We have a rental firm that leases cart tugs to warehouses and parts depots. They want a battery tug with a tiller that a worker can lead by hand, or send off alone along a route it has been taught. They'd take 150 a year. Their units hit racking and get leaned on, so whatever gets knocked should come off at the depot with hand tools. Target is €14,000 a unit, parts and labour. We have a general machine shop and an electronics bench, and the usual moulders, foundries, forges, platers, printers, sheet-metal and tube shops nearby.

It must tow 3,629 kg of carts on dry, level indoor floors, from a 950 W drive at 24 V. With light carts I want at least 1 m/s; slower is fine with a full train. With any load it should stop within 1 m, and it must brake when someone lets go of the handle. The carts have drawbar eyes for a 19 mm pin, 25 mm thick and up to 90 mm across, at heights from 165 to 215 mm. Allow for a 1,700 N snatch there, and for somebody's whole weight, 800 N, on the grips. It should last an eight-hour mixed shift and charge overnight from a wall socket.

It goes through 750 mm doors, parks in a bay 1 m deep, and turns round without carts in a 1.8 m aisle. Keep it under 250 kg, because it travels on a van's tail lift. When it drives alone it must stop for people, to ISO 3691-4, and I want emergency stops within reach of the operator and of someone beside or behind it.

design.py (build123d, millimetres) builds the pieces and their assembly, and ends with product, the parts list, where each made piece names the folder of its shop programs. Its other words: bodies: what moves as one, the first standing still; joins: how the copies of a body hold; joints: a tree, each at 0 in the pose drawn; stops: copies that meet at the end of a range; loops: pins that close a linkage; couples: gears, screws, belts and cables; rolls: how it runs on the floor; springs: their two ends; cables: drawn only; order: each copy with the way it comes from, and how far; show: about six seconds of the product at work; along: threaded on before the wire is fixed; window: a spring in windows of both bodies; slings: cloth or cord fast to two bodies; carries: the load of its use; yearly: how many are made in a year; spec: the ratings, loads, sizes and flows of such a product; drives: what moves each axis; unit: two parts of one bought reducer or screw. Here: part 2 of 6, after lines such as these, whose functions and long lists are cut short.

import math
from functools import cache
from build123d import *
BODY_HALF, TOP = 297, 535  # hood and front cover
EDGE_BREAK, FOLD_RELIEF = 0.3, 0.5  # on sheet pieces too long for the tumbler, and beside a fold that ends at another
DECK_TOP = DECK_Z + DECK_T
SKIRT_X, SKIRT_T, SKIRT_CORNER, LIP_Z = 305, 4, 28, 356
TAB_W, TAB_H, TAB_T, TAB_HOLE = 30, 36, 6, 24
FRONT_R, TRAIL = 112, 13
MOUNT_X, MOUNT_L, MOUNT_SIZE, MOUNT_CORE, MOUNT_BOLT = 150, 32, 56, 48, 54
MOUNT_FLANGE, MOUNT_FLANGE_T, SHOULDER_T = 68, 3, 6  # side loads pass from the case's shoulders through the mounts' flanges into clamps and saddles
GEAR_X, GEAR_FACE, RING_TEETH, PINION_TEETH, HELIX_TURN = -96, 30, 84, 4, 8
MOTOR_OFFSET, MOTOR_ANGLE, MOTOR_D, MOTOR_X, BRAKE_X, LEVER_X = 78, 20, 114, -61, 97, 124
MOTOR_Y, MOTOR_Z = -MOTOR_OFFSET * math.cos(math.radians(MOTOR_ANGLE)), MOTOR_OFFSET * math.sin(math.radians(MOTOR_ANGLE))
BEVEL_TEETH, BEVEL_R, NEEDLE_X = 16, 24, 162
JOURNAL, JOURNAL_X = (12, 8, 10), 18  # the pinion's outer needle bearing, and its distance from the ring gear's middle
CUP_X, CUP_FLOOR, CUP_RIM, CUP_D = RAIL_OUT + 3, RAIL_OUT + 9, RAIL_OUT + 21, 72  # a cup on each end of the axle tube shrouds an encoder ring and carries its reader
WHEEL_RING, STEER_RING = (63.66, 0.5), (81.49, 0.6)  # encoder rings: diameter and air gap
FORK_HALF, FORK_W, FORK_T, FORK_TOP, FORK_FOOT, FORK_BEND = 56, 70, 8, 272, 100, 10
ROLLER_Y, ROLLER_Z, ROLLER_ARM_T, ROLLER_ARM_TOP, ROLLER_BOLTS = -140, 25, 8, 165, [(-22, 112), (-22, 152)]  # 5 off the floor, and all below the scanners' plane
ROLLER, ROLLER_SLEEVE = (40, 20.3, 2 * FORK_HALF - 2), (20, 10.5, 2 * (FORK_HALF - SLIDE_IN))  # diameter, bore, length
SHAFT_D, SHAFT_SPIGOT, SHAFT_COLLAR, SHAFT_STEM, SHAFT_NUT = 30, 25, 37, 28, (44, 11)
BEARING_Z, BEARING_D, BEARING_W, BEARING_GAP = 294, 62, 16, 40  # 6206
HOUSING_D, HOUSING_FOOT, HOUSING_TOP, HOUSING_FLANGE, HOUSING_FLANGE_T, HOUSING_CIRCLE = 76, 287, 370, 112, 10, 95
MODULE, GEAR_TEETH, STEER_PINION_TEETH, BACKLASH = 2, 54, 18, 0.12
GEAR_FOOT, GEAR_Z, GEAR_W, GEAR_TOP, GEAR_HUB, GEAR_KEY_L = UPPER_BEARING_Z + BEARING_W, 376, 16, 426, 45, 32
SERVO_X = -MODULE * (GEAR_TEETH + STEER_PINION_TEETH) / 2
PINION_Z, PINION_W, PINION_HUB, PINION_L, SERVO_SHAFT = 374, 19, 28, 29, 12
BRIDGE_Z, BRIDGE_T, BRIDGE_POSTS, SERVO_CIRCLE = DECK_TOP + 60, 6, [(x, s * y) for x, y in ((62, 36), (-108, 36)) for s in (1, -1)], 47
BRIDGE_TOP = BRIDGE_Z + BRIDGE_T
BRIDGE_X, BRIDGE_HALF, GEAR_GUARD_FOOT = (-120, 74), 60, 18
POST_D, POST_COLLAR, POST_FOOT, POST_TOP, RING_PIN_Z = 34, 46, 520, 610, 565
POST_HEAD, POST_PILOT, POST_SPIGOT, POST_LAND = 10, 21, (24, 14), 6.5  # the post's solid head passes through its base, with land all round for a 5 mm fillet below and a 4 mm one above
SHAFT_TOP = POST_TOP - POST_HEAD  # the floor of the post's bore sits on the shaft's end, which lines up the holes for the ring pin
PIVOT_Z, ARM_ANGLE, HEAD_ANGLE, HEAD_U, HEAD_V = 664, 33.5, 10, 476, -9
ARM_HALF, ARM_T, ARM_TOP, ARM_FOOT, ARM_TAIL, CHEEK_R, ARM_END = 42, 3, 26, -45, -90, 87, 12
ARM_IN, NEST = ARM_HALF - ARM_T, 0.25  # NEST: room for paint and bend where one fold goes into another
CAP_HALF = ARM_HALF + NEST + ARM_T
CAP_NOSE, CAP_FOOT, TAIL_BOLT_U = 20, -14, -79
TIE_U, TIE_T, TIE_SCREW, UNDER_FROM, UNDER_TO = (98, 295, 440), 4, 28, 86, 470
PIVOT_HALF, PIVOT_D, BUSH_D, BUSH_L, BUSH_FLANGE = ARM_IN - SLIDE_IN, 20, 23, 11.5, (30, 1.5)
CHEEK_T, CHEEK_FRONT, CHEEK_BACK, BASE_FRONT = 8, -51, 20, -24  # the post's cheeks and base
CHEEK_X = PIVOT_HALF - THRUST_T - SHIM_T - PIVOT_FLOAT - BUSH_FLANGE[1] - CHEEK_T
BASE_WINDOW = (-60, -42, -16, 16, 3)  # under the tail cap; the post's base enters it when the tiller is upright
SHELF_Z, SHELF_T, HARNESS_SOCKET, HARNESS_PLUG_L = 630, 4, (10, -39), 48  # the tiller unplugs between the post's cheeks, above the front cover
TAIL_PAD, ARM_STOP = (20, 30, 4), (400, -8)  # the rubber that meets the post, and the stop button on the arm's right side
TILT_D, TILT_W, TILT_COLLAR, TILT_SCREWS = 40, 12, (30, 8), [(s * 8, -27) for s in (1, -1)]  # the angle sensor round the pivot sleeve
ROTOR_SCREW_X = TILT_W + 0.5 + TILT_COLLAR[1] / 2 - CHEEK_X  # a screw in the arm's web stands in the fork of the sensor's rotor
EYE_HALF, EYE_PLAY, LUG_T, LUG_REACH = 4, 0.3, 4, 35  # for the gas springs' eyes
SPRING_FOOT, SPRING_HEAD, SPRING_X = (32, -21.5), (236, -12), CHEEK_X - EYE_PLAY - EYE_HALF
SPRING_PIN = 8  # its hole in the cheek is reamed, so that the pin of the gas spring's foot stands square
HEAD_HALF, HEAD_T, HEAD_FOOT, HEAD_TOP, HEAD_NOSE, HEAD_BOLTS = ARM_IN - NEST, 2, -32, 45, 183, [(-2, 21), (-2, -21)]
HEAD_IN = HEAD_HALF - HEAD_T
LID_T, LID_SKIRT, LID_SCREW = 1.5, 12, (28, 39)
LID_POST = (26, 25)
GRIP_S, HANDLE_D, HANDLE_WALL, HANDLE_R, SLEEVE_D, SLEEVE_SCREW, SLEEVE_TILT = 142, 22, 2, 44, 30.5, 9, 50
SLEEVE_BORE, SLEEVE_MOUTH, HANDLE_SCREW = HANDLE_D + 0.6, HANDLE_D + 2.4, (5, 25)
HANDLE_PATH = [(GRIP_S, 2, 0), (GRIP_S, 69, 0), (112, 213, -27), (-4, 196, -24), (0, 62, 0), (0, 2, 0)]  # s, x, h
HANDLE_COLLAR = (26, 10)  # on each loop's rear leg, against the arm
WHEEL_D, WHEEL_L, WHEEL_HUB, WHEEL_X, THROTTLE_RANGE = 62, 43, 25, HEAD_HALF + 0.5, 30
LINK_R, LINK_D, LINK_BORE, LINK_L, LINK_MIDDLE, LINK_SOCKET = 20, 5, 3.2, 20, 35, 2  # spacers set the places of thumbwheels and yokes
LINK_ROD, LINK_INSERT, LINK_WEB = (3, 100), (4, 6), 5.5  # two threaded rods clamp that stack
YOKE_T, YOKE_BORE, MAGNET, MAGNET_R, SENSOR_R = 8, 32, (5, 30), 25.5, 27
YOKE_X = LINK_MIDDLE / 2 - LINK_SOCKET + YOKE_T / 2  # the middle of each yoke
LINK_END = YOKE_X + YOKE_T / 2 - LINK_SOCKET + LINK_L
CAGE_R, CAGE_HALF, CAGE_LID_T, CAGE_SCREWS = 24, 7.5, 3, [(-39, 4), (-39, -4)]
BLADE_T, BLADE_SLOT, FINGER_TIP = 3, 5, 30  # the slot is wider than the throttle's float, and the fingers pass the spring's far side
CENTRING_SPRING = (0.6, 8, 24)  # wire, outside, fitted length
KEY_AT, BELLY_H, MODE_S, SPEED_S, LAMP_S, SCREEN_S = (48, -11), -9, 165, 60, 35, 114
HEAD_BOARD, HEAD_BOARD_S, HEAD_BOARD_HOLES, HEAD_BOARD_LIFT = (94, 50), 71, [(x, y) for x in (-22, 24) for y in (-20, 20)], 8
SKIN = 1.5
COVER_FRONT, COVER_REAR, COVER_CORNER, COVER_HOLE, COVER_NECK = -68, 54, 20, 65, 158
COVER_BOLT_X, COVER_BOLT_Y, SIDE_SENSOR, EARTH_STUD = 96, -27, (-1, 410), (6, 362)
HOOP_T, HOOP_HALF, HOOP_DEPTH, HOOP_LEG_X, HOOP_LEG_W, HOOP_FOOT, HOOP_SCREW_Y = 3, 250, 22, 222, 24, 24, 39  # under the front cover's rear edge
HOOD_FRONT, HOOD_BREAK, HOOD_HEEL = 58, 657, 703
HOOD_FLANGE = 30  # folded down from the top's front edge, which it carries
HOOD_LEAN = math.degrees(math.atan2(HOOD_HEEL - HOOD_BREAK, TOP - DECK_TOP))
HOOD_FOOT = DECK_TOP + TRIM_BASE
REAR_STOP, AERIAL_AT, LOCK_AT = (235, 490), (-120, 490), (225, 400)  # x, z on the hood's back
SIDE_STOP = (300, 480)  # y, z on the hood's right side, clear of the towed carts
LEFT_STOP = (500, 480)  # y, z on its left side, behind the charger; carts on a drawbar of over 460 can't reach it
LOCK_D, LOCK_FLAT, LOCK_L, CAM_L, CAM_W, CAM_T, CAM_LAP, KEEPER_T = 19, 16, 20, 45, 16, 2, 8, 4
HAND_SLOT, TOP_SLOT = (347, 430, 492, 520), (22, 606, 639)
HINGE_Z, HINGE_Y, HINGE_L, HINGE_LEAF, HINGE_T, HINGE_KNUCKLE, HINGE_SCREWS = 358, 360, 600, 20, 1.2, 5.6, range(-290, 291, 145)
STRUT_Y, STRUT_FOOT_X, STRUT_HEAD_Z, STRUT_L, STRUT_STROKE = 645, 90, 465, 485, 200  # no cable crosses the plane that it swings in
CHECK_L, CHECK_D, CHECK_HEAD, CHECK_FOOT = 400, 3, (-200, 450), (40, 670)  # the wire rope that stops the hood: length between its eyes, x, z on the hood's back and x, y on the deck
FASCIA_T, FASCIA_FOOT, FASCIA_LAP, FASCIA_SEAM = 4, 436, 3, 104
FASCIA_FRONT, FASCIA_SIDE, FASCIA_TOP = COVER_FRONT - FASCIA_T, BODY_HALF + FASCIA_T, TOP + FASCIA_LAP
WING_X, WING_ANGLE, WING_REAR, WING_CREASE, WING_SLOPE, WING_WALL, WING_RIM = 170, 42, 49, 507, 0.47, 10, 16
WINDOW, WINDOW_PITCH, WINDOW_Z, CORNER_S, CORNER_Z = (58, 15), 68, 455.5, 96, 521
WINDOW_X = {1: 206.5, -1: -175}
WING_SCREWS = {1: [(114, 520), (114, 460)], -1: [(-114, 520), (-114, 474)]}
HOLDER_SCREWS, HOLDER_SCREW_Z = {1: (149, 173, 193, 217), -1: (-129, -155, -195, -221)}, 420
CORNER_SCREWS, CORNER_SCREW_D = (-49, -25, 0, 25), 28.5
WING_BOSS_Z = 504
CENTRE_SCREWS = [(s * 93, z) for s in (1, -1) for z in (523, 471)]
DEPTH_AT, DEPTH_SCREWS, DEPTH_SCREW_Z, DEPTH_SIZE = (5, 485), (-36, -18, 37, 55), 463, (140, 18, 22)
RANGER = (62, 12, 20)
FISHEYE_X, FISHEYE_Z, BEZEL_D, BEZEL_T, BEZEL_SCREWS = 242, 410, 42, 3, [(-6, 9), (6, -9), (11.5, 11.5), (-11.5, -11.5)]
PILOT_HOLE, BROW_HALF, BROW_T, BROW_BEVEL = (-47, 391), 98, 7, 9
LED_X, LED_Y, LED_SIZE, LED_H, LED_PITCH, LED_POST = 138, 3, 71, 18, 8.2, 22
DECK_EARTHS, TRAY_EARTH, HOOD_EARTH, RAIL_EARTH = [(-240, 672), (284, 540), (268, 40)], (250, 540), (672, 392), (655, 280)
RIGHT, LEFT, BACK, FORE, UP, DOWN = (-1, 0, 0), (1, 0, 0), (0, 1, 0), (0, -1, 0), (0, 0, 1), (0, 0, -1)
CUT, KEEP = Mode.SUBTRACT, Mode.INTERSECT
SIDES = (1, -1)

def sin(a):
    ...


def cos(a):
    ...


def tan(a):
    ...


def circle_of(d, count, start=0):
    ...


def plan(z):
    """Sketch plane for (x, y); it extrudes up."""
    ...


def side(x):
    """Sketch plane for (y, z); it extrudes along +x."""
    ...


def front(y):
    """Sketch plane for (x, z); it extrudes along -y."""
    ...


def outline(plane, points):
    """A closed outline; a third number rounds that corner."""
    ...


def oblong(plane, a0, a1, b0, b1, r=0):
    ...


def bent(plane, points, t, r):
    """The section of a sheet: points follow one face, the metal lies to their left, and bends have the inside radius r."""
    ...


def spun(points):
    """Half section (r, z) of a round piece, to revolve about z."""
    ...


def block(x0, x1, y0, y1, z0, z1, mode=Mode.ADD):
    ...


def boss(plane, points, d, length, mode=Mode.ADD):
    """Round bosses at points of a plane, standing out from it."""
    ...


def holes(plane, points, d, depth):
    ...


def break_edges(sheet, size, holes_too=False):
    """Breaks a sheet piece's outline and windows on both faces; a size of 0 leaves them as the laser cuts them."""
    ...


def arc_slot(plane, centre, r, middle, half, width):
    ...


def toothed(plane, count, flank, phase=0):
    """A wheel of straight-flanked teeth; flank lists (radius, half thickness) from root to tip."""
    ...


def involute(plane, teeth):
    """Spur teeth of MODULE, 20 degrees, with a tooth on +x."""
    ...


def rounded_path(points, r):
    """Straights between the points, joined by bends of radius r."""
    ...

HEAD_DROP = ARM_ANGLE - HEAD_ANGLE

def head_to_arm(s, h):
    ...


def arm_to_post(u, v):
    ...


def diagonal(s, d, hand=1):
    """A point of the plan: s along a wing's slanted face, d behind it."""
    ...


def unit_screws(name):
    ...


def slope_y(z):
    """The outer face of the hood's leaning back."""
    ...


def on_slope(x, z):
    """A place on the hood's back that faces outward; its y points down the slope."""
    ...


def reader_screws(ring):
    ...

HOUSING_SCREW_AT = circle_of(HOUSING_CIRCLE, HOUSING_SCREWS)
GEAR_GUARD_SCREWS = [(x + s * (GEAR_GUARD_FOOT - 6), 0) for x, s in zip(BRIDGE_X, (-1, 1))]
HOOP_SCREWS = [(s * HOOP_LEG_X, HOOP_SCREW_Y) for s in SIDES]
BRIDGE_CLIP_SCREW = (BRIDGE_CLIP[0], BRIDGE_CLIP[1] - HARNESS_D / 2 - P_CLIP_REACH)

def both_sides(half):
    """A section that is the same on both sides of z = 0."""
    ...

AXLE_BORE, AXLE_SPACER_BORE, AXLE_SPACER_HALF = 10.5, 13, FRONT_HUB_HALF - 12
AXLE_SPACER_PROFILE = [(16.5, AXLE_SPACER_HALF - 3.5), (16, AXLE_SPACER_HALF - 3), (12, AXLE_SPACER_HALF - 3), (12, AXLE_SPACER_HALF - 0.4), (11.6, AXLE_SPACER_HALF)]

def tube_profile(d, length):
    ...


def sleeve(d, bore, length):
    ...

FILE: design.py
def make_axle_spacer():
    # Its belly lies in the hub's bore, which keeps it in line for the bolt
    with BuildPart() as spacer:
        revolve(spun(both_sides([*AXLE_SPACER_PROFILE, (AXLE_SPACER_BORE / 2, AXLE_SPACER_HALF)])), Axis.Z)
    return spacer.part


# ================================================================ steering
def make_fork():
    with BuildPart() as fork:
        extrude(bent(front(FORK_W / 2), [(FORK_HALF, FORK_FOOT), (FORK_HALF, FORK_TOP), (-FORK_HALF, FORK_TOP), (-FORK_HALF, FORK_FOOT)], FORK_T, FORK_BEND), FORK_W)
        holes(side(-FORK_HALF), [(TRAIL, FRONT_R)], 10.2, 2 * FORK_HALF)
        holes(side(-FORK_HALF), ROLLER_BOLTS, 8, 2 * FORK_HALF)  # for the roller's arms
        holes(plan(FORK_TOP), [(0, 0)], SHAFT_SPIGOT, -FORK_T)
    return fork.part


def make_roller_arm():
    # One is bolted to the outside of each of the fork's legs; the roller between them keeps the tug from tipping when someone leans on the turned tiller
    edge, back, eye = -FORK_W / 2, -8, 15
    with BuildPart() as arm:
        extrude(outline(side(0), [(back, FORK_FOOT), (back, ROLLER_ARM_TOP, 6), (edge, ROLLER_ARM_TOP), (ROLLER_Y - eye, ROLLER_Z + 20, 14), (ROLLER_Y - eye, ROLLER_Z - eye, 14), (ROLLER_Y + eye, ROLLER_Z - eye, 14), (edge, FORK_FOOT)]), ROLLER_ARM_T)
        holes(side(0), [(ROLLER_Y, ROLLER_Z)], 10.2, ROLLER_ARM_T)
        holes(side(0), ROLLER_BOLTS, 9, ROLLER_ARM_T)
    return arm.part


def make_roller():
    return sleeve(*ROLLER)


def make_roller_sleeve():
    return sleeve(*ROLLER_SLEEVE)


SHAFT_SEAT, SHAFT_FIT = SHAFT_D / 2 + 0.004, SHAFT_D / 2 - 0.005  # k5 under the bearings, h6 under the gear
SHAFT_FOOT = [(SHAFT_SPIGOT / 2 - 1.1, FORK_TOP - FORK_T), (SHAFT_SPIGOT / 2 - 0.1, FORK_TOP - FORK_T + 1), (SHAFT_SPIGOT / 2 - 0.1, FORK_TOP), (SHAFT_COLLAR / 2, FORK_TOP)]
SHAFT_RELIEF, SHAFT_THREAD_Z = (GEAR_TOP - 4, GEAR_TOP, 27.7), (GEAR_TOP, GEAR_TOP + SHAFT_NUT[1] + 4)  # M30 x 1.5
SHAFT_PROFILE = [(SHAFT_COLLAR / 2, BEARING_Z - 0.5), (SHAFT_COLLAR / 2 - 0.5, BEARING_Z), (SHAFT_SEAT, BEARING_Z), (SHAFT_SEAT, GEAR_FOOT - 1), (SHAFT_FIT, GEAR_FOOT),
                 (SHAFT_FIT, SHAFT_THREAD_Z[1] - 1), (SHAFT_STEM / 2 - 0.03, SHAFT_THREAD_Z[1]), (SHAFT_STEM / 2 - 0.03, SHAFT_TOP - 1.5), (SHAFT_STEM / 2 - 1.5, SHAFT_TOP)]
GEAR_KEY_Z, GEAR_KEY_FLOOR = GEAR_Z + GEAR_KEY_L / 2, SHAFT_D / 2 - 4


def make_steering_shaft():
    with BuildPart() as shaft:
        revolve(spun([(0, SHAFT_FOOT[0][1]), *SHAFT_FOOT, *SHAFT_PROFILE, (0, SHAFT_TOP)]), Axis.Z)
        revolve(oblong(Plane.XZ, SHAFT_RELIEF[2] / 2, SHAFT_D, *SHAFT_RELIEF[:2]), Axis.Z, mode=CUT)
        with BuildSketch(side(GEAR_KEY_FLOOR)):
            with Locations((0, GEAR_KEY_Z)):
                SlotOverall(GEAR_KEY_L, 8, rotation=90)
        extrude(amount=5, mode=CUT)
        holes(front(SHAFT_D), [(0, RING_PIN_Z)], 8.1, 2 * SHAFT_D)
    return shaft.part


HOUSING_NOSE = [(HOUSING_D / 2 - 1, HOUSING_FOOT), (HOUSING_D / 2, HOUSING_FOOT + 1), (HOUSING_D / 2, DECK_TOP), (HOUSING_FLANGE / 2 - 0.5, DECK_TOP), (HOUSING_FLANGE / 2, DECK_TOP + 0.5)]
HOUSING_CROWN = [(HOUSING_FLANGE / 2, DECK_TOP + HOUSING_FLANGE_T - 0.5), (HOUSING_FLANGE / 2 - 0.5, DECK_TOP + HOUSING_FLANGE_T), (HOUSING_D / 2, DECK_TOP + HOUSING_FLANGE_T), (HOUSING_D / 2, HOUSING_TOP - 1), (HOUSING_D / 2 - 1, HOUSING_TOP)]
HOUSING_BORE = [(BEARING_D / 2 + 1, HOUSING_FOOT), (BEARING_D / 2, HOUSING_FOOT + 1), (BEARING_D / 2, GEAR_FOOT), (27, GEAR_FOOT), (27, HOUSING_TOP)]
CIRCLIP_GROOVE = (BEARING_Z - 2.15, BEARING_Z, 65)  # DIN 472


def make_bearing_housing():
    with BuildPart() as housing:
        revolve(spun([*HOUSING_NOSE, *HOUSING_CROWN, *HOUSING_BORE[::-1]]), Axis.Z)
        holes(plan(CIRCLIP_GROOVE[0]), [(0, 0)], CIRCLIP_GROOVE[2], CIRCLIP_GROOVE[1] - CIRCLIP_GROOVE[0])
        holes(plan(DECK_TOP), HOUSING_SCREW_AT, 6.6, HOUSING_FLANGE_T)
    return housing.part


OUTER_SPACER, INNER_SPACER = (BEARING_D - 0.2, 54, BEARING_GAP), (38, SHAFT_D + 0.2, BEARING_GAP)


def make_outer_spacer():
    return sleeve(*OUTER_SPACER)


def make_inner_spacer():
    return sleeve(*INNER_SPACER)


GEAR_TIP, PINION_TIP = MODULE * (GEAR_TEETH / 2 + 1), MODULE * (STEER_PINION_TEETH / 2 + 1)
RING_Z = BRIDGE_TOP + 0.5  # the encoder ring's shoulder
GEAR_UNDER = [(20, GEAR_FOOT), (25, GEAR_FOOT + 5), (25, GEAR_Z), (GEAR_TIP, GEAR_Z)]  # its cone bears on the inner ring only
GEAR_OVER = [(GEAR_TIP, GEAR_Z + GEAR_W), (25, GEAR_Z + GEAR_W), (25, RING_Z), (GEAR_HUB / 2 - 0.01, RING_Z), (GEAR_HUB / 2 - 0.01, GEAR_TOP - 0.5), (GEAR_HUB / 2 - 0.5, GEAR_TOP)]
GEAR_KEYWAY, PINION_KEYWAY = SHAFT_D / 2 + 3.3, SERVO_SHAFT / 2 + 1.8  # DIN 6885


def make_steering_gear():
    with BuildPart() as gear:
        extrude(involute(plan(GEAR_Z), GEAR_TEETH), GEAR_W)
        revolve(spun([(0, GEAR_FOOT), *GEAR_UNDER[:-1], GEAR_OVER[1], *GEAR_OVER[2:], (0, GEAR_TOP)]), Axis.Z)
        holes(plan(GEAR_FOOT), [(0, 0)], SHAFT_D, GEAR_TOP - GEAR_FOOT)
        block(0, GEAR_KEYWAY, -4, 4, GEAR_FOOT, GEAR_TOP, CUT)
    return gear.part


PINION_PROFILE = [(PINION_TIP, 0), (PINION_TIP, PINION_W), (PINION_HUB / 2, PINION_W), (PINION_HUB / 2, PINION_L - 0.5), (PINION_HUB / 2 - 0.5, PINION_L)]
PINION_SCREW_Z = (PINION_W + PINION_L) / 2


def make_steering_pinion():
    with BuildPart() as pinion:
        extrude(involute(plan(0), STEER_PINION_TEETH), PINION_W)
        revolve(spun([(0, PINION_W), *PINION_PROFILE[2:], (0, PINION_L)]), Axis.Z)
        holes(plan(0), [(0, 0)], SERVO_SHAFT, PINION_L)
        block(0, PINION_KEYWAY, -2, 2, 0, PINION_L, CUT)
        holes(side(0), [(0, PINION_SCREW_Z)], 4, -PINION_HUB)
    return pinion.part


SERVO_SCREWS = [(SERVO_X + x, y) for x, y in circle_of(SERVO_CIRCLE, 4, 45)]


def make_motor_bridge():
    # It carries the steering motor, the encoder's reader and the harness's clip, and roofs the gears; the play in its posts' holes sets their backlash
    with BuildPart() as bridge:
        extrude(oblong(plan(0), *BRIDGE_X, -BRIDGE_HALF, BRIDGE_HALF, 4), BRIDGE_T)
        holes(plan(0), [(0, 0)], 54, BRIDGE_T)
        holes(plan(0), [BRIDGE_CLIP_SCREW], 5, BRIDGE_T)
        holes(plan(0), [(SERVO_X, 0)], 30.2, BRIDGE_T)
        holes(plan(0), SERVO_SCREWS, 5.5, BRIDGE_T)
        holes(plan(0), BRIDGE_POSTS, 6.6, BRIDGE_T)
        holes(plan(0), reader_screws(STEER_RING), 3, BRIDGE_T)
    return bridge.part


def make_gear_guard():
    # It walls the gears in on three sides; the front cover is the fourth
    t, (right, left), foot = SKIN, BRIDGE_X, DECK_TOP + SKIN
    with BuildPart() as guard:
        extrude(bent(plan(DECK_TOP + 6), [(left, -BRIDGE_HALF), (left, BRIDGE_HALF), (right, BRIDGE_HALF), (right, -BRIDGE_HALF)], t, t), BRIDGE_Z - DECK_TOP - 7)
        extrude(bent(front(30), [(left + GEAR_GUARD_FOOT, foot), (left, foot), (left, foot + 10)], t, t), 60)
        extrude(bent(front(30), [(right, foot + 10), (right, foot), (right - GEAR_GUARD_FOOT, foot)], t, t), 60)
        holes(plan(DECK_TOP), GEAR_GUARD_SCREWS, 4.5, t)
    return guard.part


SPIGOT_R, SPIGOT_TOP = POST_SPIGOT[0] / 2 - 0.1, POST_TOP + POST_SPIGOT[1]
POST_PROFILE = [(POST_COLLAR / 2 - 1, POST_FOOT), (POST_COLLAR / 2, POST_FOOT + 1), (POST_COLLAR / 2, TOP - 1), (POST_COLLAR / 2 - 1, TOP), (POST_D / 2, TOP), (POST_D / 2, POST_TOP - 0.5), (POST_D / 2 - 0.5, POST_TOP),
                (SPIGOT_R, POST_TOP), (SPIGOT_R, SPIGOT_TOP - 1), (SPIGOT_R - 1, SPIGOT_TOP)]
POST_BORE = [(SHAFT_STEM / 2 + 1, POST_FOOT), (SHAFT_STEM / 2, POST_FOOT + 1), (SHAFT_STEM / 2, SHAFT_TOP), (POST_PILOT / 2, SHAFT_TOP), (POST_PILOT / 2, SHAFT_TOP + 0.5)]


def make_post():
    point = POST_BORE[-1][1] + POST_PILOT / 2 * tan(20)
    with BuildPart() as post:
        revolve(spun([(0, point), *POST_BORE[::-1], *POST_PROFILE, (0, SPIGOT_TOP)]), Axis.Z)
        holes(front(POST_D), [(0, RING_PIN_Z)], 8.1, 2 * POST_D)
    return post.part


def make_post_base():
    with BuildPart() as base:
        extrude(oblong(plan(0), -CHEEK_X, CHEEK_X, BASE_FRONT, CHEEK_BACK), CHEEK_T)
        boss(plan(0), [(0, 0)], POST_D + 2 * POST_LAND, CHEEK_T)
        holes(plan(0), [(0, 0)], POST_SPIGOT[0], CHEEK_T)
    return base.part


def make_post_cheek():
    # It carries a pivot bush, and the gas spring's pin or the angle sensor; the arm rests on its nose
    foot, knee, web = POST_TOP - PIVOT_Z, SHELF_Z - 6 - PIVOT_Z, ARM_TOP - ARM_T
    with BuildPart() as cheek:
        extrude(outline(side(0), [(CHEEK_BACK, foot), (CHEEK_BACK, 10), arm_to_post(25, web), arm_to_post(55, web), (CHEEK_FRONT, 22), (CHEEK_FRONT, knee), (BASE_FRONT - 4, foot)]), CHEEK_T)
        holes(side(0), [(0, 0)], BUSH_D, CHEEK_T)
        holes(side(0), [arm_to_post(*SPRING_FOOT)], SPRING_PIN, CHEEK_T)
        holes(side(0), TILT_SCREWS, 4.5, CHEEK_T)
    return cheek.part


def make_socket_shelf():
    # It is welded between the cheeks and holds the tiller's socket
    with BuildPart() as shelf:
        extrude(oblong(plan(0), -CHEEK_X, CHEEK_X, CHEEK_FRONT, 2 * HARNESS_SOCKET[1] - CHEEK_FRONT), SHELF_T)
        holes(plan(0), [HARNESS_SOCKET], 16.4, SHELF_T)
    return shelf.part


PIVOT_SLEEVE = (PIVOT_D - 0.04, 12.5, 2 * PIVOT_HALF)  # its bolt is tightened to 60 N m: 28 kN put 170 MPa on its ends and on the arm's masked walls


def make_pivot_sleeve():
    return sleeve(*PIVOT_SLEEVE)

# ================================================================ tiller
def make_arm(edge_break=EDGE_BREAK):
    """A channel, open below, whose sides swell into round cheeks at the pivot."""
    flank, across = front(ARM_HALF), 2 * ARM_HALF
    with BuildPart() as arm:
        extrude(bent(side(ARM_TAIL), [(ARM_HALF, -CHEEK_R), (ARM_HALF, ARM_TOP), (-ARM_HALF, ARM_TOP), (-ARM_HALF, -CHEEK_R)], ARM_T, ARM_T), HEAD_U + 40 - ARM_TAIL)
        (u0, v0), square = head_to_arm(ARM_END, 0), ARM_TOP - 2 * ARM_T - 1
        with BuildSketch(flank):
            nose = u0 + (square - v0) * tan(HEAD_DROP)
            Polygon((ARM_TAIL, 0), (0, ARM_FOOT), (u0 + (ARM_FOOT - v0) * tan(HEAD_DROP), ARM_FOOT), (nose, square), (nose, ARM_TOP), (ARM_TAIL, ARM_TOP), align=None)
            with Locations((ARM_TAIL + CHEEK_R, 0)):
                Circle(CHEEK_R)
        extrude(amount=across, mode=KEEP)
        block(ARM_TAIL, CHEEK_R, -ARM_HALF, 0, -CHEEK_R, ARM_FOOT, CUT)  # the brake's punch can't pass two deep cheeks, so the right one's lower part is welded on
        holes(flank, [(0, 0)], 12.5, across)
        holes(flank, [(TAIL_BOLT_U, 0)] + [head_to_arm(*p) for p in HEAD_BOLTS], 6.6, across)
        notch = SLEEVE_MOUTH / 2
        extrude(outline(flank, [(*head_to_arm(s, h), *r) for s, h, *r in ((-notch, notch, notch - 0.5), (-notch, -notch, notch - 0.5), (ARM_END + 1, -notch), (ARM_END + 1, notch))]), across, mode=CUT)  # for the handles
        holes(plan(ARM_TOP), [(u, s * 12) for u in (-25, 45) for s in SIDES], 5, -ARM_T)  # for a tablet's bracket
        holes(plan(ARM_TOP), [(0, ROTOR_SCREW_X)], 4, -ARM_T)
        extrude(oblong(plan(ARM_TOP), *BASE_WINDOW), -ARM_T, mode=CUT)
        holes(front(-ARM_IN), [ARM_STOP], 22.4, ARM_T)
        break_edges(arm, edge_break)
    return arm.part


def make_cheek_segment():
    with BuildPart() as segment:
        boss(plan(0), [(ARM_TAIL + CHEEK_R, 0)], 2 * CHEEK_R, ARM_T)
        block(ARM_TAIL, CHEEK_R, ARM_FOOT, CHEEK_R, 0, ARM_T, CUT)
    return segment.part


def make_tail_cap():
    half, top = CAP_HALF, ARM_TOP + ARM_T
    with BuildPart() as cap:
        extrude(bent(side(ARM_TAIL), [(half, CAP_FOOT), (half, top), (-half, top), (-half, CAP_FOOT)], ARM_T, ARM_T), CAP_NOSE - ARM_TAIL)
        extrude(outline(front(half), [(ARM_TAIL, CAP_FOOT), (CAP_NOSE, CAP_FOOT, 14), (CAP_NOSE, 12), (10, top - 8), (10, top), (ARM_TAIL, top)]), 2 * half, mode=KEEP)
        holes(front(half), [(0, 0)], 12.5, 2 * half)
        holes(front(half), [(TAIL_BOLT_U, 0)], 6.6, 2 * half)
        holes(plan(top), [(0, ROTOR_SCREW_X)], 9, -ARM_T)  # the rotor screw's head lies sunk in it
    return cap.part


def make_arm_tie():
    with BuildPart() as tie:
        extrude(oblong(plan(0), -10, 10, -ARM_IN, ARM_IN), TIE_T)
        holes(plan(0), [(0, s * TIE_SCREW) for s in SIDES], 4, TIE_T)
    return tie.part


def make_under_cover(edge_break=EDGE_BREAK):
    with BuildPart() as cover:
        extrude(oblong(plan(0), UNDER_FROM, UNDER_TO, 0.5 - ARM_IN, ARM_IN - 0.5, 2), SKIN)
        holes(plan(0), [(u, s * TIE_SCREW) for u in TIE_U for s in SIDES], 4.5, SKIN)
        break_edges(cover, edge_break)
    return cover.part


HEAD_BOARD_SCREWS = [(HEAD_BOARD_S + x, -y) for x, y in HEAD_BOARD_HOLES]
CAGE_SCREW_AT = [(GRIP_S + s, YOKE_X + x) for s, x in CAGE_SCREWS]


def make_head():
    """A tray with a front wall; its sides run back into the arm as tongues."""
    flank, across, t = front(HEAD_HALF), 2 * HEAD_HALF, HEAD_T
    with BuildPart() as head:
        extrude(bent(side(-16), [(-HEAD_HALF, HEAD_TOP), (-HEAD_HALF, HEAD_FOOT), (HEAD_HALF, HEAD_FOOT), (HEAD_HALF, HEAD_TOP)], t, t), HEAD_NOSE + 16)
        extrude(outline(flank, [(-17, 23.8), (ARM_END + 3, 37.8), (ARM_END + 3, HEAD_TOP + 1), (-17, HEAD_TOP + 1)]), across, mode=CUT)
        block(-17, ARM_END + 3, -HEAD_HALF, HEAD_HALF, HEAD_FOOT, HEAD_FOOT + 2 * t + 0.5, CUT)
        for s in SIDES:
            block(-16, ARM_END, s * HEAD_IN, s * HEAD_HALF, HEAD_FOOT, 0)
        block(HEAD_NOSE - 2 * t - 1, HEAD_NOSE, -HEAD_HALF, HEAD_HALF, HEAD_FOOT, HEAD_FOOT + 2 * t + 1, CUT)  # corner reliefs
        extrude(bent(front(HEAD_IN - t), [(HEAD_NOSE - 20, HEAD_FOOT), (HEAD_NOSE, HEAD_FOOT), (HEAD_NOSE, HEAD_TOP - 1)], t, t), 2 * (HEAD_IN - t))
        block(HEAD_NOSE - t, HEAD_NOSE, 0.5 - HEAD_IN, HEAD_IN - 0.5, HEAD_FOOT + 2 * t + 3, HEAD_TOP - 1)
        holes(flank, [(0, 0), (GRIP_S, 0)], SLEEVE_MOUTH, across)
        holes(flank, HEAD_BOLTS, 8.7, across)  # for M6 clinch nuts
        for middle in (90, -90):
            extrude(arc_slot(flank, (GRIP_S, 0), LINK_R, middle, THROTTLE_RANGE - math.degrees(0.6 / LINK_R), LINK_D + 1.4), across, mode=CUT)
        holes(flank, [KEY_AT], 19.2, t)
        holes(front(-HEAD_IN), HEAD_BOARD_SCREWS, 3.4, t)
        holes(side(HEAD_NOSE), [(0, BELLY_H)], 22.4, -t)
        holes(side(HEAD_NOSE), [(s * LID_SCREW[0], LID_SCREW[1]) for s in SIDES], 4.2, -t)  # for M3 clinch nuts
        holes(plan(HEAD_FOOT), [LID_POST], 4.5, t)
        holes(plan(HEAD_FOOT), CAGE_SCREW_AT, 3.4, t)
    return head.part


MODE_CUT, SPEED_CUT, SCREEN_CUT = (13, 19.2), (27.2, 22.2), (58, 48)  # along and across the head


def make_head_lid():
    t, half, top, nose = LID_T, HEAD_HALF + LID_T + 1, HEAD_TOP + LID_T, HEAD_NOSE + LID_T
    with BuildPart() as lid:
        extrude(bent(side(ARM_END + 1), [(half, top - LID_SKIRT), (half, top), (-half, top), (-half, top - LID_SKIRT)], t, 1), nose - 3 - ARM_END - 1)
        extrude(bent(front(HEAD_IN - 0.5), [(nose, top - LID_SKIRT), (nose, top), (nose - 20, top)], t, 1), 2 * HEAD_IN - 1)
        for s, (length, width) in ((MODE_S, MODE_CUT), (SPEED_S, SPEED_CUT), (SCREEN_S, SCREEN_CUT)):
            block(s - length / 2, s + length / 2, -width / 2, width / 2, HEAD_TOP, top, CUT)
        holes(plan(top), [(LAMP_S, 0)], 8.2, -t)
        holes(plan(top), [LID_POST], 4, -t)  # for a flush clinch stud
        holes(side(nose), [(s * LID_SCREW[0], LID_SCREW[1]) for s in SIDES], 3.4, -t)
    return lid.part


HANDLE_SLEEVE = (SLEEVE_D, SLEEVE_BORE, 2 * HEAD_IN)
SLEEVE_WAYS = [(s, (lean * sin(SLEEVE_TILT), 0, cos(SLEEVE_TILT))) for s, lean in ((GRIP_S, -1), (0, 1))]  # each sleeve's place, and the side that its screws come from


def make_handle_sleeve():
    # Its mouths lead the handles in; each set screw passes a handle's near wall as a pin and presses on its far wall
    d, bore, length = HANDLE_SLEEVE
    lead = (SLEEVE_MOUTH - bore) / 2
    with BuildPart() as tube:
        revolve(spun([(bore / 2, lead), (bore / 2 + lead, 0), *tube_profile(d, length), (bore / 2 + lead, length), (bore / 2, length - lead)]), Axis.Z)
        holes(side(0), [(0, HEAD_IN + s * SLEEVE_SCREW) for s in SIDES], HANDLE_SCREW[0], SLEEVE_D)
    return tube.part


def handle(hand):
    path = [(s, hand * x, h) for s, x, h in HANDLE_PATH]
    with BuildPart() as loop:
        with BuildSketch(front(path[0][1])):
            with Locations((GRIP_S, 0)):
                Circle(HANDLE_D / 2)
                Circle(HANDLE_D / 2 - HANDLE_WALL, mode=CUT)
        sweep(path=rounded_path(path, HANDLE_R))
        for s, out in SLEEVE_WAYS:
            holes(Plane((s, hand * SLEEVE_SCREW, 0), z_dir=out), [(0, 0)], HANDLE_SCREW[0] + 0.5, HANDLE_D)
    return loop.part


def make_left_handle():
    return handle(1)


def make_right_handle():
    return handle(-1)


COLLAR_BORE = HANDLE_D + 0.3
COLLAR_PROFILE = [(HANDLE_COLLAR[0] / 2, 0), (HANDLE_COLLAR[0] / 2, HANDLE_COLLAR[1] - 0.8), (HANDLE_COLLAR[0] / 2 - 0.8, HANDLE_COLLAR[1])]


def make_handle_collar():
    with BuildPart() as collar:
        revolve(spun([(COLLAR_BORE / 2, 0), *COLLAR_PROFILE, (COLLAR_BORE / 2, HANDLE_COLLAR[1])]), Axis.Z)
    return collar.part


LINKS, LINK_SEAT = [(0, s * LINK_R) for s in SIDES], LINK_END - WHEEL_X


def thumbwheel():
    """A disc and hub on the handle tube, with a horn above and one below the grip."""
    r, bore, disc = WHEEL_D / 2, HANDLE_D + 0.8, 6
    with BuildPart() as wheel:
        revolve(spun([(0, 0), (r, 0), (r, disc + 2, 8), (r - 3.5, 26, 40), (r - 3.5, WHEEL_L), (0, WHEEL_L)]), Axis.Z)
        extrude(outline(front(r), [(-r - 1, 0), (r + 1, 0), (r + 1, disc), (15, WHEEL_L - 0.5, 14), (-15, WHEEL_L - 0.5, 14), (-r - 1, disc)]), WHEEL_D, mode=KEEP)
        extrude(outline(side(-r - 1), [(-24, WHEEL_L + 1), (-11, 24, 30), (-9, disc, 3), (9, disc, 3), (11, 24, 30), (24, WHEEL_L + 1)]), WHEEL_D + 2, mode=CUT)  # room for the thumb
        boss(plan(0), [(0, 0)], 34, WHEEL_HUB)
        holes(plan(0), [(0, 0)], bore, WHEEL_L)
        holes(plan(0), LINKS, LINK_D + 0.15, LINK_SEAT)
    return wheel.part


def make_thumbwheel():
    with BuildPart() as wheel:
        add(thumbwheel())
        holes(plan(LINK_SEAT), LINKS, LINK_INSERT[0], LINK_INSERT[1] + 1)  # for heat-set inserts
    return wheel.part


def make_right_thumbwheel():
    with BuildPart() as wheel:
        add(thumbwheel())
        holes(plan(LINK_SEAT), LINKS, LINK_BORE + 0.2, LINK_WEB)
        holes(plan(LINK_SEAT + LINK_WEB), LINKS, 9, WHEEL_L)  # for the rods' nuts
    return wheel.part


def yoke_cuts():
    """The way round the handle sleeve, a hole for each rod, and a socket on both sides for its spacers."""
    holes(plan(0), [(0, 0)], YOKE_BORE, YOKE_T)
    block(0, YOKE_BORE, -YOKE_BORE / 2, YOKE_BORE / 2, 0, YOKE_T, CUT)
    holes(plan(0), LINKS, LINK_BORE + 0.2, YOKE_T)
    for z in (0, YOKE_T - LINK_SOCKET):
        holes(plan(z), LINKS, LINK_D + 0.15, LINK_SOCKET)


def make_magnet_yoke():
    # It carries a rod magnet lengthwise past two Hall sensors: north pole for forward, south for reverse, no field in the middle
    reach, lobe = MAGNET_R + 4, LINK_R + 5.5
    with BuildPart() as yoke:
        extrude(outline(plan(0), both_sides([(5.5, lobe, 4), (-10, lobe, 6), (-reach, MAGNET[1] / 2 + 0.5, 2.5)])), YOKE_T)
        yoke_cuts()
        holes(front(lobe), [(-MAGNET_R, YOKE_T / 2)], MAGNET[0] + 0.15, 2 * lobe)
    return yoke.part


def make_spring_yoke():
    # Its two fingers lie right across the ends of the centring spring, so that either way of turning squeezes it
    _, outer, length = CENTRING_SPRING
    half, lobe, blade = length / 2, LINK_R + 5.5, plan((YOKE_T - BLADE_T) / 2)
    with BuildPart() as yoke:
        boss(blade, [(0, 0)], 2 * CAGE_R - outer - 1.4, BLADE_T)  # round, so that it clears the spring's side at every angle
        block(0, lobe, -lobe, lobe, 0, YOKE_T, CUT)
        extrude(outline(blade, both_sides([(5.5, lobe, 4), (-8, lobe, 5), (-FINGER_TIP, half + 3, 1.2), (-FINGER_TIP, half, 0.8), (-half, half)])), BLADE_T)
        boss(plan(0), LINKS, 9, YOKE_T)
        yoke_cuts()
    return yoke.part


def cage_block(z0, z1):
    """A slice of the cage, with the slot that the fingers swing in."""
    mouth = CAGE_HALF - CAGE_R
    block(CAGE_SCREWS[0][0] - 5, mouth, -CAGE_HALF, CAGE_HALF, z0, z1)
    block(-FINGER_TIP - 4, mouth, -BLADE_SLOT / 2, BLADE_SLOT / 2, z0, z1, CUT)


def make_spring_cage():
    # Its bore guides the centring spring, which bears on its floor and its lid: 4.5 N of preload ask 4 N of the thumb before the throttle leaves neutral
    _, outer, length = CENTRING_SPRING
    floor = HEAD_FOOT + HEAD_T
    with BuildPart() as cage:
        cage_block(floor, length / 2)
        holes(plan(-length / 2), [(-CAGE_R, 0)], outer + 0.6, length)
        holes(plan(floor), CAGE_SCREWS, 2.3, 9)
        holes(plan(length / 2), CAGE_SCREWS, 2.3, -9)
    return cage.part


def make_cage_lid():
    with BuildPart() as lid:
        cage_block(0, CAGE_LID_T)
        holes(plan(0), CAGE_SCREWS, 3.2, CAGE_LID_T)
    return lid.part


def make_centring_spring():
    wire, outer, length = CENTRING_SPRING
    with BuildPart() as spring:
        boss(plan(0), [(0, 0)], outer, length)
        holes(plan(0), [(0, 0)], outer - 2 * wire, length)
    return spring.part


# ================================================================ covers
HINGE_BAR_Z = HINGE_Z + 12
BRACKET_Y = STRUT_Y + EYE_HALF + EYE_PLAY


def make_hood(edge_break=EDGE_BREAK):
    t, half, heel = SKIN, BODY_HALF, (slope_y(HOOD_FOOT + 1), HOOD_FOOT + 1)
    relief, front_relief, eave = HOOD_BREAK - 2 * t * tan(45 - HOOD_LEAN / 2) - 1, HOOD_FRONT + 2 * t + 1, TOP - 2 * t - 1
    with BuildPart() as hood:
        extrude(bent(front(HOOD_HEEL), [(half, HOOD_FOOT), (half, TOP), (-half, TOP), (-half, HOOD_FOOT)], t, t), HOOD_HEEL - HOOD_FRONT)
        extrude(outline(side(-half), [(HOOD_FRONT, DECK_TOP), (HOOD_HEEL, DECK_TOP), (slope_y(eave), eave), (relief, eave), (relief, TOP), (front_relief, TOP), (front_relief, eave), (HOOD_FRONT, eave)]), 2 * half, mode=KEEP)
        extrude(bent(side(2 * t + FOLD_RELIEF - half), [(front_relief + 10, TOP), (HOOD_FRONT, TOP), (HOOD_FRONT, TOP - HOOD_FLANGE)], t, t), 2 * (half - 2 * t - FOLD_RELIEF))
        extrude(bent(side(2 * t + FOLD_RELIEF - half), [heel, (HOOD_BREAK, TOP), (relief - 10, TOP)], t, t), 2 * (half - 2 * t - FOLD_RELIEF))
        extrude(bent(side(t + 0.5 - half), [heel, (slope_y(TOP - 6), TOP - 6)], t, t), 2 * (half - t - 0.5))
        for place, d in ((REAR_STOP, 22.4), (AERIAL_AT, 16.4), (CHECK_HEAD, 6.6)):
            holes(Plane(on_slope(*place)), [(0, 0)], d, -t)
        holes(side(-half), [SIDE_STOP], 22.4, t)
        holes(side(half), [LEFT_STOP], 22.4, -t)
        with BuildSketch(Plane(on_slope(*LOCK_AT))):
            Circle(LOCK_D / 2 + 0.2)
            Rectangle(2 * LOCK_D, LOCK_FLAT + 0.4, mode=KEEP)
        extrude(amount=-t, mode=CUT)
        extrude(oblong(side(half), *HAND_SLOT, 2), -t, mode=CUT)
        extrude(oblong(plan(TOP), -TOP_SLOT[0] / 2, TOP_SLOT[0] / 2, *TOP_SLOT[1:], 2), -t, mode=CUT)
        holes(side(-half), [(HINGE_Y + y, HINGE_BAR_Z) for y in HINGE_SCREWS] + [(BRACKET_Y + y, STRUT_HEAD_Z + z) for y, z in BRACKET_SCREWS] + [HOOD_EARTH], 4.5, t)
        break_edges(hood, edge_break)
    return hood.part


BRACKET_FOOT, BRACKET_TOP = -75, 55
BRACKET_SCREWS = [(-18, z) for z in (BRACKET_FOOT + 10, (BRACKET_FOOT + BRACKET_TOP) / 2, BRACKET_TOP - 10)]


def make_strut_bracket():
    # An angle that spreads the strut's force from the hinge up to the hood's top
    nose = LUG_REACH + 11
    with BuildPart() as bracket:
        extrude(bent(plan(BRACKET_FOOT), [(nose, LUG_T), (0, LUG_T), (0, -28)], LUG_T, LUG_T), BRACKET_TOP - BRACKET_FOOT)
        extrude(outline(front(LUG_T), [(0, BRACKET_FOOT), (21, BRACKET_FOOT), (21, -12, 3), (nose, -12, 9), (nose, 12, 9), (21, BRACKET_TOP), (0, BRACKET_TOP)]), 40, mode=KEEP)
        holes(front(0), [(LUG_REACH, 0)], 8.3, -LUG_T)
        holes(side(0), BRACKET_SCREWS, 4, LUG_T)
    return bracket.part


def make_hinge_bar():
    # It brings the hood's side out to the plane of the lip
    with BuildPart() as bar:
        block(0, SKIRT_X - BODY_HALF, -HINGE_L / 2, HINGE_L / 2, -10, 10)
        holes(side(0), [(y, 0) for y in HINGE_SCREWS], 4.5, SKIRT_X - BODY_HALF)
    return bar.part


def windows(plane, centre, z, depth):
    for s in SIDES:
        x = centre + s * WINDOW_PITCH / 2
        extrude(oblong(plane, x - WINDOW[0] / 2, x + WINDOW[0] / 2, z - WINDOW[1] / 2, z + WINDOW[1] / 2, 1), depth, mode=CUT)


def bezel_screws(hand):
    return [(hand * FISHEYE_X + x, FISHEYE_Z + z) for x, z in (BEZEL_SCREWS if hand > 0 else [(-z, x) for x, z in BEZEL_SCREWS])]


CORNER_SCREW_AT = [diagonal(CORNER_S + s, CORNER_SCREW_D, hand) for hand in SIDES for s in CORNER_SCREWS]
LED_SCREW_AT = [(hand * LED_X + s * LED_POST, LED_Y) for hand in SIDES for s in SIDES]
FASCIA_SCREW_AT = CENTRE_SCREWS + WING_SCREWS[1] + WING_SCREWS[-1]


def make_front_cover(edge_break=EDGE_BREAK):
    """Front, two sides and top from one blank; its upper corners are cut away under the fascia's wings."""
    t, half, face, low, high = SKIN, BODY_HALF, front(COVER_FRONT), 465, 497
    with BuildPart() as cover:
        extrude(bent(plan(DECK_TOP), [(-half, COVER_REAR), (-half, COVER_FRONT), (half, COVER_FRONT), (half, COVER_REAR)], t, COVER_CORNER - t), TOP - 2 * t - DECK_TOP)
        for s in SIDES:
            extrude(outline(front(COVER_FRONT + COVER_CORNER), [(s * x, z) for x, z in ((COVER_NECK, TOP), (COVER_NECK, high), (185, high), (half - COVER_CORNER - 4, low), (half + 1, low), (half + 1, TOP))]), COVER_CORNER + 1, mode=CUT)
        extrude(outline(side(-half), [(COVER_FRONT + COVER_CORNER, TOP), (COVER_FRONT + COVER_CORNER, low), (COVER_FRONT + COVER_CORNER + 4, low), (30, high), (WING_REAR + 0.2, high), (WING_REAR + 0.2, TOP)]), 2 * half, mode=CUT)
        extrude(bent(side(-COVER_NECK), [(COVER_FRONT + 10, TOP), (COVER_FRONT, TOP), (COVER_FRONT, TOP - 10)], t, t), 2 * COVER_NECK)
        edge = [(COVER_NECK, COVER_FRONT + 10), diagonal(8, WING_WALL + 3), (half - 6, COVER_REAR)]
        extrude(outline(plan(TOP), [*edge, *[(-x, y) for x, y in edge[::-1]]]), -t)
        top = plan(TOP)
        holes(top, [(0, 0)], COVER_HOLE, -t)
        holes(top, CORNER_SCREW_AT + LED_SCREW_AT, 3.4, -t)
        holes(top, [(s * LED_X, LED_Y) for s in SIDES], 14, -t)
        holes(top, [p[:2] for p in unit_screws("Sensor hub")], 4, -t)  # for flush clinch studs
        holes(face, [(s * COVER_BOLT_X, DECK_TOP + TAB_HOLE) for s in SIDES], 7, -t)
        holes(face, FASCIA_SCREW_AT, 4.2, -t)
        holes(face, [(x, HOLDER_SCREW_Z) for s in SIDES for x in HOLDER_SCREWS[s]] + [(x, DEPTH_SCREW_Z) for x in DEPTH_SCREWS] + [PILOT_HOLE], 3.4, -t)
        holes(face, bezel_screws(1) + bezel_screws(-1), 2.9, -t)
        holes(face, [(s * FISHEYE_X, FISHEYE_Z) for s in SIDES], 13, -t)
        extrude(oblong(face, DEPTH_AT[0] - 67, DEPTH_AT[0] + 67, DEPTH_AT[1] - 7, DEPTH_AT[1] + 7, 2), -t, mode=CUT)
        for s in SIDES:
            windows(face, WINDOW_X[s], WINDOW_Z, -t)
            holes(side(s * half), [(COVER_BOLT_Y, DECK_TOP + TAB_HOLE)], 7, -s * t)
            holes(side(s * half), [SIDE_SENSOR], 12, -s * t)
        holes(side(half), [EARTH_STUD], 4.5, -t)
        break_edges(cover, edge_break)
    return cover.part


def make_cover_hoop():
    # A beam under the rear edge of the front cover's top, on two legs that are screwed to the deck
    top = TOP - SKIN
    with BuildPart() as hoop:
        extrude(oblong(front(COVER_REAR), -HOOP_HALF, HOOP_HALF, top - HOOP_DEPTH, top), HOOP_T)
        for s in SIDES:
            extrude(bent(side(s * HOOP_LEG_X - HOOP_LEG_W / 2), [(COVER_REAR - HOOP_FOOT, DECK_TOP), (COVER_REAR, DECK_TOP), (COVER_REAR, top)], HOOP_T, HOOP_T), HOOP_LEG_W)
        holes(plan(DECK_TOP), HOOP_SCREWS, 5, HOOP_T)
    return hoop.part


def wing(hand):
    """A corner of the fascia: two windows in front, a sloping facet, and two more windows in a long slanted recess."""
    slant = Plane(origin=(*diagonal(0, 0), 0), x_dir=(cos(WING_ANGLE), sin(WING_ANGLE), 0), z_dir=(sin(WING_ANGLE), -cos(WING_ANGLE), 0))  # (s, z)
    across = Plane(origin=(*diagonal(-150, 0), 0), x_dir=(-sin(WING_ANGLE), cos(WING_ANGLE), 0), z_dir=(cos(WING_ANGLE), sin(WING_ANGLE), 0))  # (d, z)
    toe, inner = WING_CREASE - 100 * WING_SLOPE, WING_CREASE - FASCIA_T
    with BuildPart() as room:
        extrude(outline(plan(FASCIA_FOOT), [(FASCIA_SEAM, COVER_FRONT), (BODY_HALF, COVER_FRONT, COVER_CORNER), (BODY_HALF, WING_REAR + 1), (FASCIA_SEAM, WING_REAR + 1)]), TOP - FASCIA_FOOT)
        extrude(outline(across, [(-100, toe - FASCIA_T), (0, inner), (WING_WALL, inner), (WING_WALL, FASCIA_TOP), (-100, FASCIA_TOP)]), 400, mode=CUT)
    with BuildPart() as shell:
        extrude(outline(plan(FASCIA_FOOT), [(FASCIA_SEAM + 0.4, FASCIA_FRONT), (FASCIA_SIDE, FASCIA_FRONT, COVER_CORNER + FASCIA_T), (FASCIA_SIDE, WING_REAR), (FASCIA_SEAM + 0.4, WING_REAR)]), FASCIA_TOP - FASCIA_FOOT)
        extrude(outline(across, [(-100, toe), (0, WING_CREASE), (0, FASCIA_TOP + 1), (-100, FASCIA_TOP + 1)]), 400, mode=CUT)
        add(room.part, mode=CUT)
        knee = diagonal((20 - WING_RIM * cos(WING_ANGLE)) / sin(WING_ANGLE), WING_RIM)
        extrude(outline(plan(TOP), [(FASCIA_SEAM, knee[1]), knee, diagonal(200, WING_RIM), (FASCIA_SEAM, 100)]), FASCIA_LAP, mode=CUT)
        extrude(oblong(slant, 2, 165, CORNER_Z - 11, CORNER_Z + 11), -3, mode=CUT)
        windows(slant, CORNER_S, CORNER_Z, -WING_WALL)
        extrude(oblong(slant, CORNER_S - 6, CORNER_S + 6, WING_BOSS_Z - 5, WING_CREASE), -WING_WALL)  # the corner holder is screwed to this boss from behind
        holes(slant.offset(-WING_WALL), [(CORNER_S, WING_BOSS_Z)], 2.4, 8)
        windows(front(FASCIA_FRONT), hand * WINDOW_X[hand], WINDOW_Z, -FASCIA_T)
        holes(front(FASCIA_FRONT), [(hand * x, z) for x, z in WING_SCREWS[hand]], 3.4, -FASCIA_T)
    return shell.part


def make_left_wing():
    return wing(1)


def make_right_wing():
    with BuildPart() as right:
        add(mirror(wing(-1), Plane.YZ, mode=Mode.PRIVATE))
    return right.part


def make_fascia_centre():
    y = FASCIA_FRONT
    with BuildPart() as centre:
        extrude(outline(side(-FASCIA_SEAM), [(y, FASCIA_FOOT), (COVER_FRONT, FASCIA_FOOT), (COVER_FRONT, TOP), (y + 20, TOP), (y + 20, FASCIA_TOP), (y, FASCIA_TOP, 3)]), 2 * FASCIA_SEAM)
        extrude(outline(side(-BROW_HALF), [(y, 491), (y - BROW_T, 495, 2), (y - BROW_T, 502, 2), (y, 515)]), 2 * BROW_HALF)  # the brow
        for s in SIDES:
            extrude(outline(plan(FASCIA_FOOT), [(s * BROW_HALF, y), (s * BROW_HALF, y - BROW_T), (s * (BROW_HALF - BROW_BEVEL), y - BROW_T)]), TOP - FASCIA_FOOT, dir=UP, mode=CUT)
            extrude(oblong(front(y), DEPTH_AT[0] + s * 3, DEPTH_AT[0] + s * 66, DEPTH_AT[1] - 3.5, DEPTH_AT[1] + 3.5, 3), -FASCIA_T, mode=CUT)
        holes(front(y), CENTRE_SCREWS + [(x, DEPTH_SCREW_Z) for x in DEPTH_SCREWS], 3.4, -FASCIA_T)
    return centre.part


def make_bezel():
    with BuildPart() as bezel:
        with BuildSketch() as flat:
            RegularPolygon(BEZEL_D / 2 + 0.5, 8, rotation=10)
            fillet(flat.vertices(), 8)
        extrude(amount=BEZEL_T)
        holes(plan(0), [(0, 0)], 12.4, BEZEL_T)
        holes(plan(0), BEZEL_SCREWS, 2.9, BEZEL_T)
    return bezel.part


def ranger_pockets():
    """Two pockets, open in front, with a hole behind each for its plug."""
    for s in SIDES:
        x = s * WINDOW_PITCH / 2
        block(x - RANGER[0] / 2 - 0.2, x + RANGER[0] / 2 + 0.2, 0, RANGER[1], -RANGER[2] / 2 - 0.2, RANGER[2] / 2 + 0.2, CUT)
        holes(front(0), [(x, 0)], 10, -30)


def front_holder(hand):
    screws = [x - WINDOW_X[hand] for x in HOLDER_SCREWS[hand]]
    with BuildPart() as holder:
        block(-WINDOW_PITCH, WINDOW_PITCH, 0, RANGER[1] + 3, -13, 13)
        block(min(screws) - 4, max(screws) + 4, 0, 9, HOLDER_SCREW_Z - WINDOW_Z - 5, -13)
        ranger_pockets()
        holes(front(0), [(x, HOLDER_SCREW_Z - WINDOW_Z) for x in screws], 2.3, -9)
    return holder.part


def make_left_holder():
    return front_holder(1)


def make_right_holder():
    return front_holder(-1)


def make_corner_holder():
    top = TOP - SKIN - CORNER_Z
    with BuildPart() as holder:
        block(-WINDOW_PITCH, WINDOW_PITCH, 0, RANGER[1] + 3, -13, top)
        block(-54, 54, RANGER[1], CORNER_SCREW_D - WING_WALL + 4, 0, top)
        block(-6, 6, 0, 3, WING_BOSS_Z - CORNER_Z - 5, -13)
        holes(front(0), [(0, WING_BOSS_Z - CORNER_Z)], 3.4, -3)
        ranger_pockets()
        holes(plan(top), [(x, CORNER_SCREW_D - WING_WALL) for x in sorted({s * x for x in CORNER_SCREWS for s in SIDES})], 2.3, -top)
    return holder.part


def make_camera_holder():
    length, depth, height = DEPTH_SIZE
    with BuildPart() as holder:
        block(-length / 2 - 3, length / 2 + 3, 0, depth + 3, -height / 2 - 3, height / 2 + 3)
        block(-50, 58, 0, 9, DEPTH_SCREW_Z - DEPTH_AT[1] - 5, -height / 2)
        block(-length / 2 - 0.2, length / 2 + 0.2, 0, depth, -height / 2 - 0.2, height / 2 + 0.2, CUT)
        holes(front(0), [(55, 0)], 10, -depth - 3)
        holes(front(0), [(x - DEPTH_AT[0], DEPTH_SCREW_Z - DEPTH_AT[1]) for x in DEPTH_SCREWS], 2.3, -9)
    return holder.part


LED_DOTS = [((i - 3.5) * LED_PITCH, (j - 3.5) * LED_PITCH) for i in range(8) for j in range(8)]


def make_led_case():
    half = LED_SIZE / 2
    with BuildPart() as case:
        extrude(oblong(plan(0), -half, half, -half, half, 1.5), LED_H)
        block(2 - half, half - 2, 2 - half, half - 2, 0, LED_H - 1.5, CUT)
        block(2.7 - half, half - 2.7, 2.7 - half, half - 2.7, 0, LED_H, CUT)
    return case.part


# ================================================================ bought: the transaxle, inside
def along_axle(points):
    return outline(plan(0), [(x, r) for r, x in points])


CASE_SPLIT, CASE_SCREWS = -24, [(GEAR_X + x, y) for x in (-16, 16) for y in (-86, 86)]

@cache
def gear_case():
    drum = [(0, -35), (46, -35, 4), (50, -22), (80.5, -22, 6), (80.5, 22, 6), (50, 22), (46, 35, 4), (0, 35)]
    room = [(0, -30.1), (33, -30.1), (33, -19.1), (45.1, -19.1), (45.1, -17), (77, -17), (77, 17), (45.1, 17), (45.1, 19.1), (33, 19.1), (33, 30.1), (0, 30.1)]
    motor, shoulder = [(MOTOR_Y, MOTOR_Z)], MOUNT_X - MOUNT_L / 2 - MOUNT_FLANGE_T
    with BuildPart() as case:
        revolve(along_axle([(p[0], GEAR_X + p[1]) for p in drum]), Axis.X)
        extrude(oblong(plan(CASE_SPLIT - 6), GEAR_X - 23, GEAR_X + 23, -93, 93, 6), 12)
        boss(side(GEAR_X - 30), motor, 34, 52)
        boss(side(MOTOR_X), motor, MOTOR_D, -10)
        boss(side(GEAR_X), motor, 44, MOTOR_X - GEAR_X)
        boss(side(-CUP_X), [(0, 0)], 38, 2 * CUP_X)
        for s in SIDES:
            extrude(oblong(side(s * shoulder), -MOUNT_CORE / 2, MOUNT_CORE / 2, -MOUNT_CORE / 2, MOUNT_CORE / 2, 3), s * (MOUNT_FLANGE_T + MOUNT_L))
            extrude(oblong(side(s * shoulder), -MOUNT_FLANGE / 2, MOUNT_FLANGE / 2, -MOUNT_FLANGE / 2, MOUNT_FLANGE / 2, 12), -s * SHOULDER_T)
            boss(side(s * CUP_X), [(0, 0)], CUP_D, s * (CUP_RIM - CUP_X))
            holes(side(s * CUP_FLOOR), [(0, 0)], CUP_D - 5, s * (CUP_RIM - CUP_FLOOR))
            block(s * CUP_FLOOR, s * CUP_RIM, -18, 18, 0, CUP_D, CUT)
            extrude(oblong(side(s * CUP_X), -20, 20, 20, WHEEL_RING[0] / 2 + 26, 5), s * (CUP_FLOOR - CUP_X))
            holes(side(s * CUP_X), [(y, z) for z, y in reader_screws(WHEEL_RING)], 3, s * (CUP_FLOOR - CUP_X))
        revolve(along_axle([(r, GEAR_X + x) for r, x in room]), Axis.X, mode=CUT)
        holes(side(-CUP_RIM), [(0, 0)], 27, 2 * CUP_RIM)
        for x, length in ((NEEDLE_X - 2, 30), (2 - NEEDLE_X, -30), (GEAR_X + 30, 22), (GEAR_X - 30, -22)):
            holes(side(x), [(0, 0)], 32, length)
        holes(side(MOTOR_X), motor, 15.2, GEAR_X - 17 - MOTOR_X)
        holes(side(GEAR_X), motor, JOURNAL[0], -JOURNAL_X - JOURNAL[2])
    return case.part


def make_transaxle_case():
    with BuildPart() as case:
        add(gear_case())
        block(GEAR_X - 30, GEAR_X + 24.5, -100, 100, -100, CASE_SPLIT, CUT)
    return case.part


def make_transaxle_cover():
    with BuildPart() as cover:
        add(gear_case())
        block(GEAR_X - 30, GEAR_X + 24.5, -100, 100, -100, CASE_SPLIT, KEEP)
        boss(plan(CASE_SPLIT - 6), CASE_SCREWS, 10, -4)
    return cover.part


def make_traction_motor():
    """Can, magnets, end shields and the brush holder with its two terminals."""
    length = BRAKE_X - MOTOR_X
    with BuildPart() as motor:
        revolve(spun([(7.6, 0), (MOTOR_D / 2, 0), (MOTOR_D / 2, length - 3), (MOTOR_D / 2 - 3, length), (7.6, length), (7.6, length - 10), (52, length - 10), (52, 112), (39, 112), (39, 20), (52, 20), (52, 10), (7.6, 10)]), Axis.Z)
        for s in SIDES:
            block(-6, 6, s * 20.2, s * 53, 122, 138)  # brushes
        boss(side(MOTOR_D / 2 - 3), [(0, 118), (0, 140)], 16, 13)
    return motor.part


PINION_FLANK, RING_FLANK = [(2.6, 1.1), (4.2, 1.2), (5.7, 0.3)], [(71.4, 1.8), (75, 0.5)]
RATIO = RING_TEETH / PINION_TEETH


def make_traction_armature():
    """From the ring gear's middle: case-hardened helical pinion with a journal beyond it, shaft, winding, commutator and brake disc."""
    start, half, twist = MOTOR_X - GEAR_X, GEAR_FACE / 2, HELIX_TURN * RATIO
    end = BRAKE_X - GEAR_X
    with BuildPart() as armature:
        run = (GEAR_FACE + 1) / GEAR_FACE
        teeth = toothed(plan(-half * run), PINION_TEETH, PINION_FLANK, twist * run / 2 * PINION_TEETH / 360).face()
        add(Solid.extrude_linear_with_rotation(teeth, (0, 0, 0), (0, 0, GEAR_FACE * run), -twist * run))
        boss(plan(-half * run), [(0, 0)], JOURNAL[1] - 0.06, half + 1 - JOURNAL_X - JOURNAL[2])
        revolve(spun([(0, half + 0.5), (7.5, half + 0.5), (7.5, start + 10.1), (12, start + 10.1), (12, start + 14), (30, start + 14), (38, start + 22), (38, start + 110), (30, start + 118), (20, start + 118), (20, start + 142), (12, start + 142),
                      (12, end - 10.1), (7.5, end - 10.1), (7.5, end + 2.2), (36, end + 2.2), (36, end + 7), (0, end + 7)]), Axis.Z)
    return armature.part
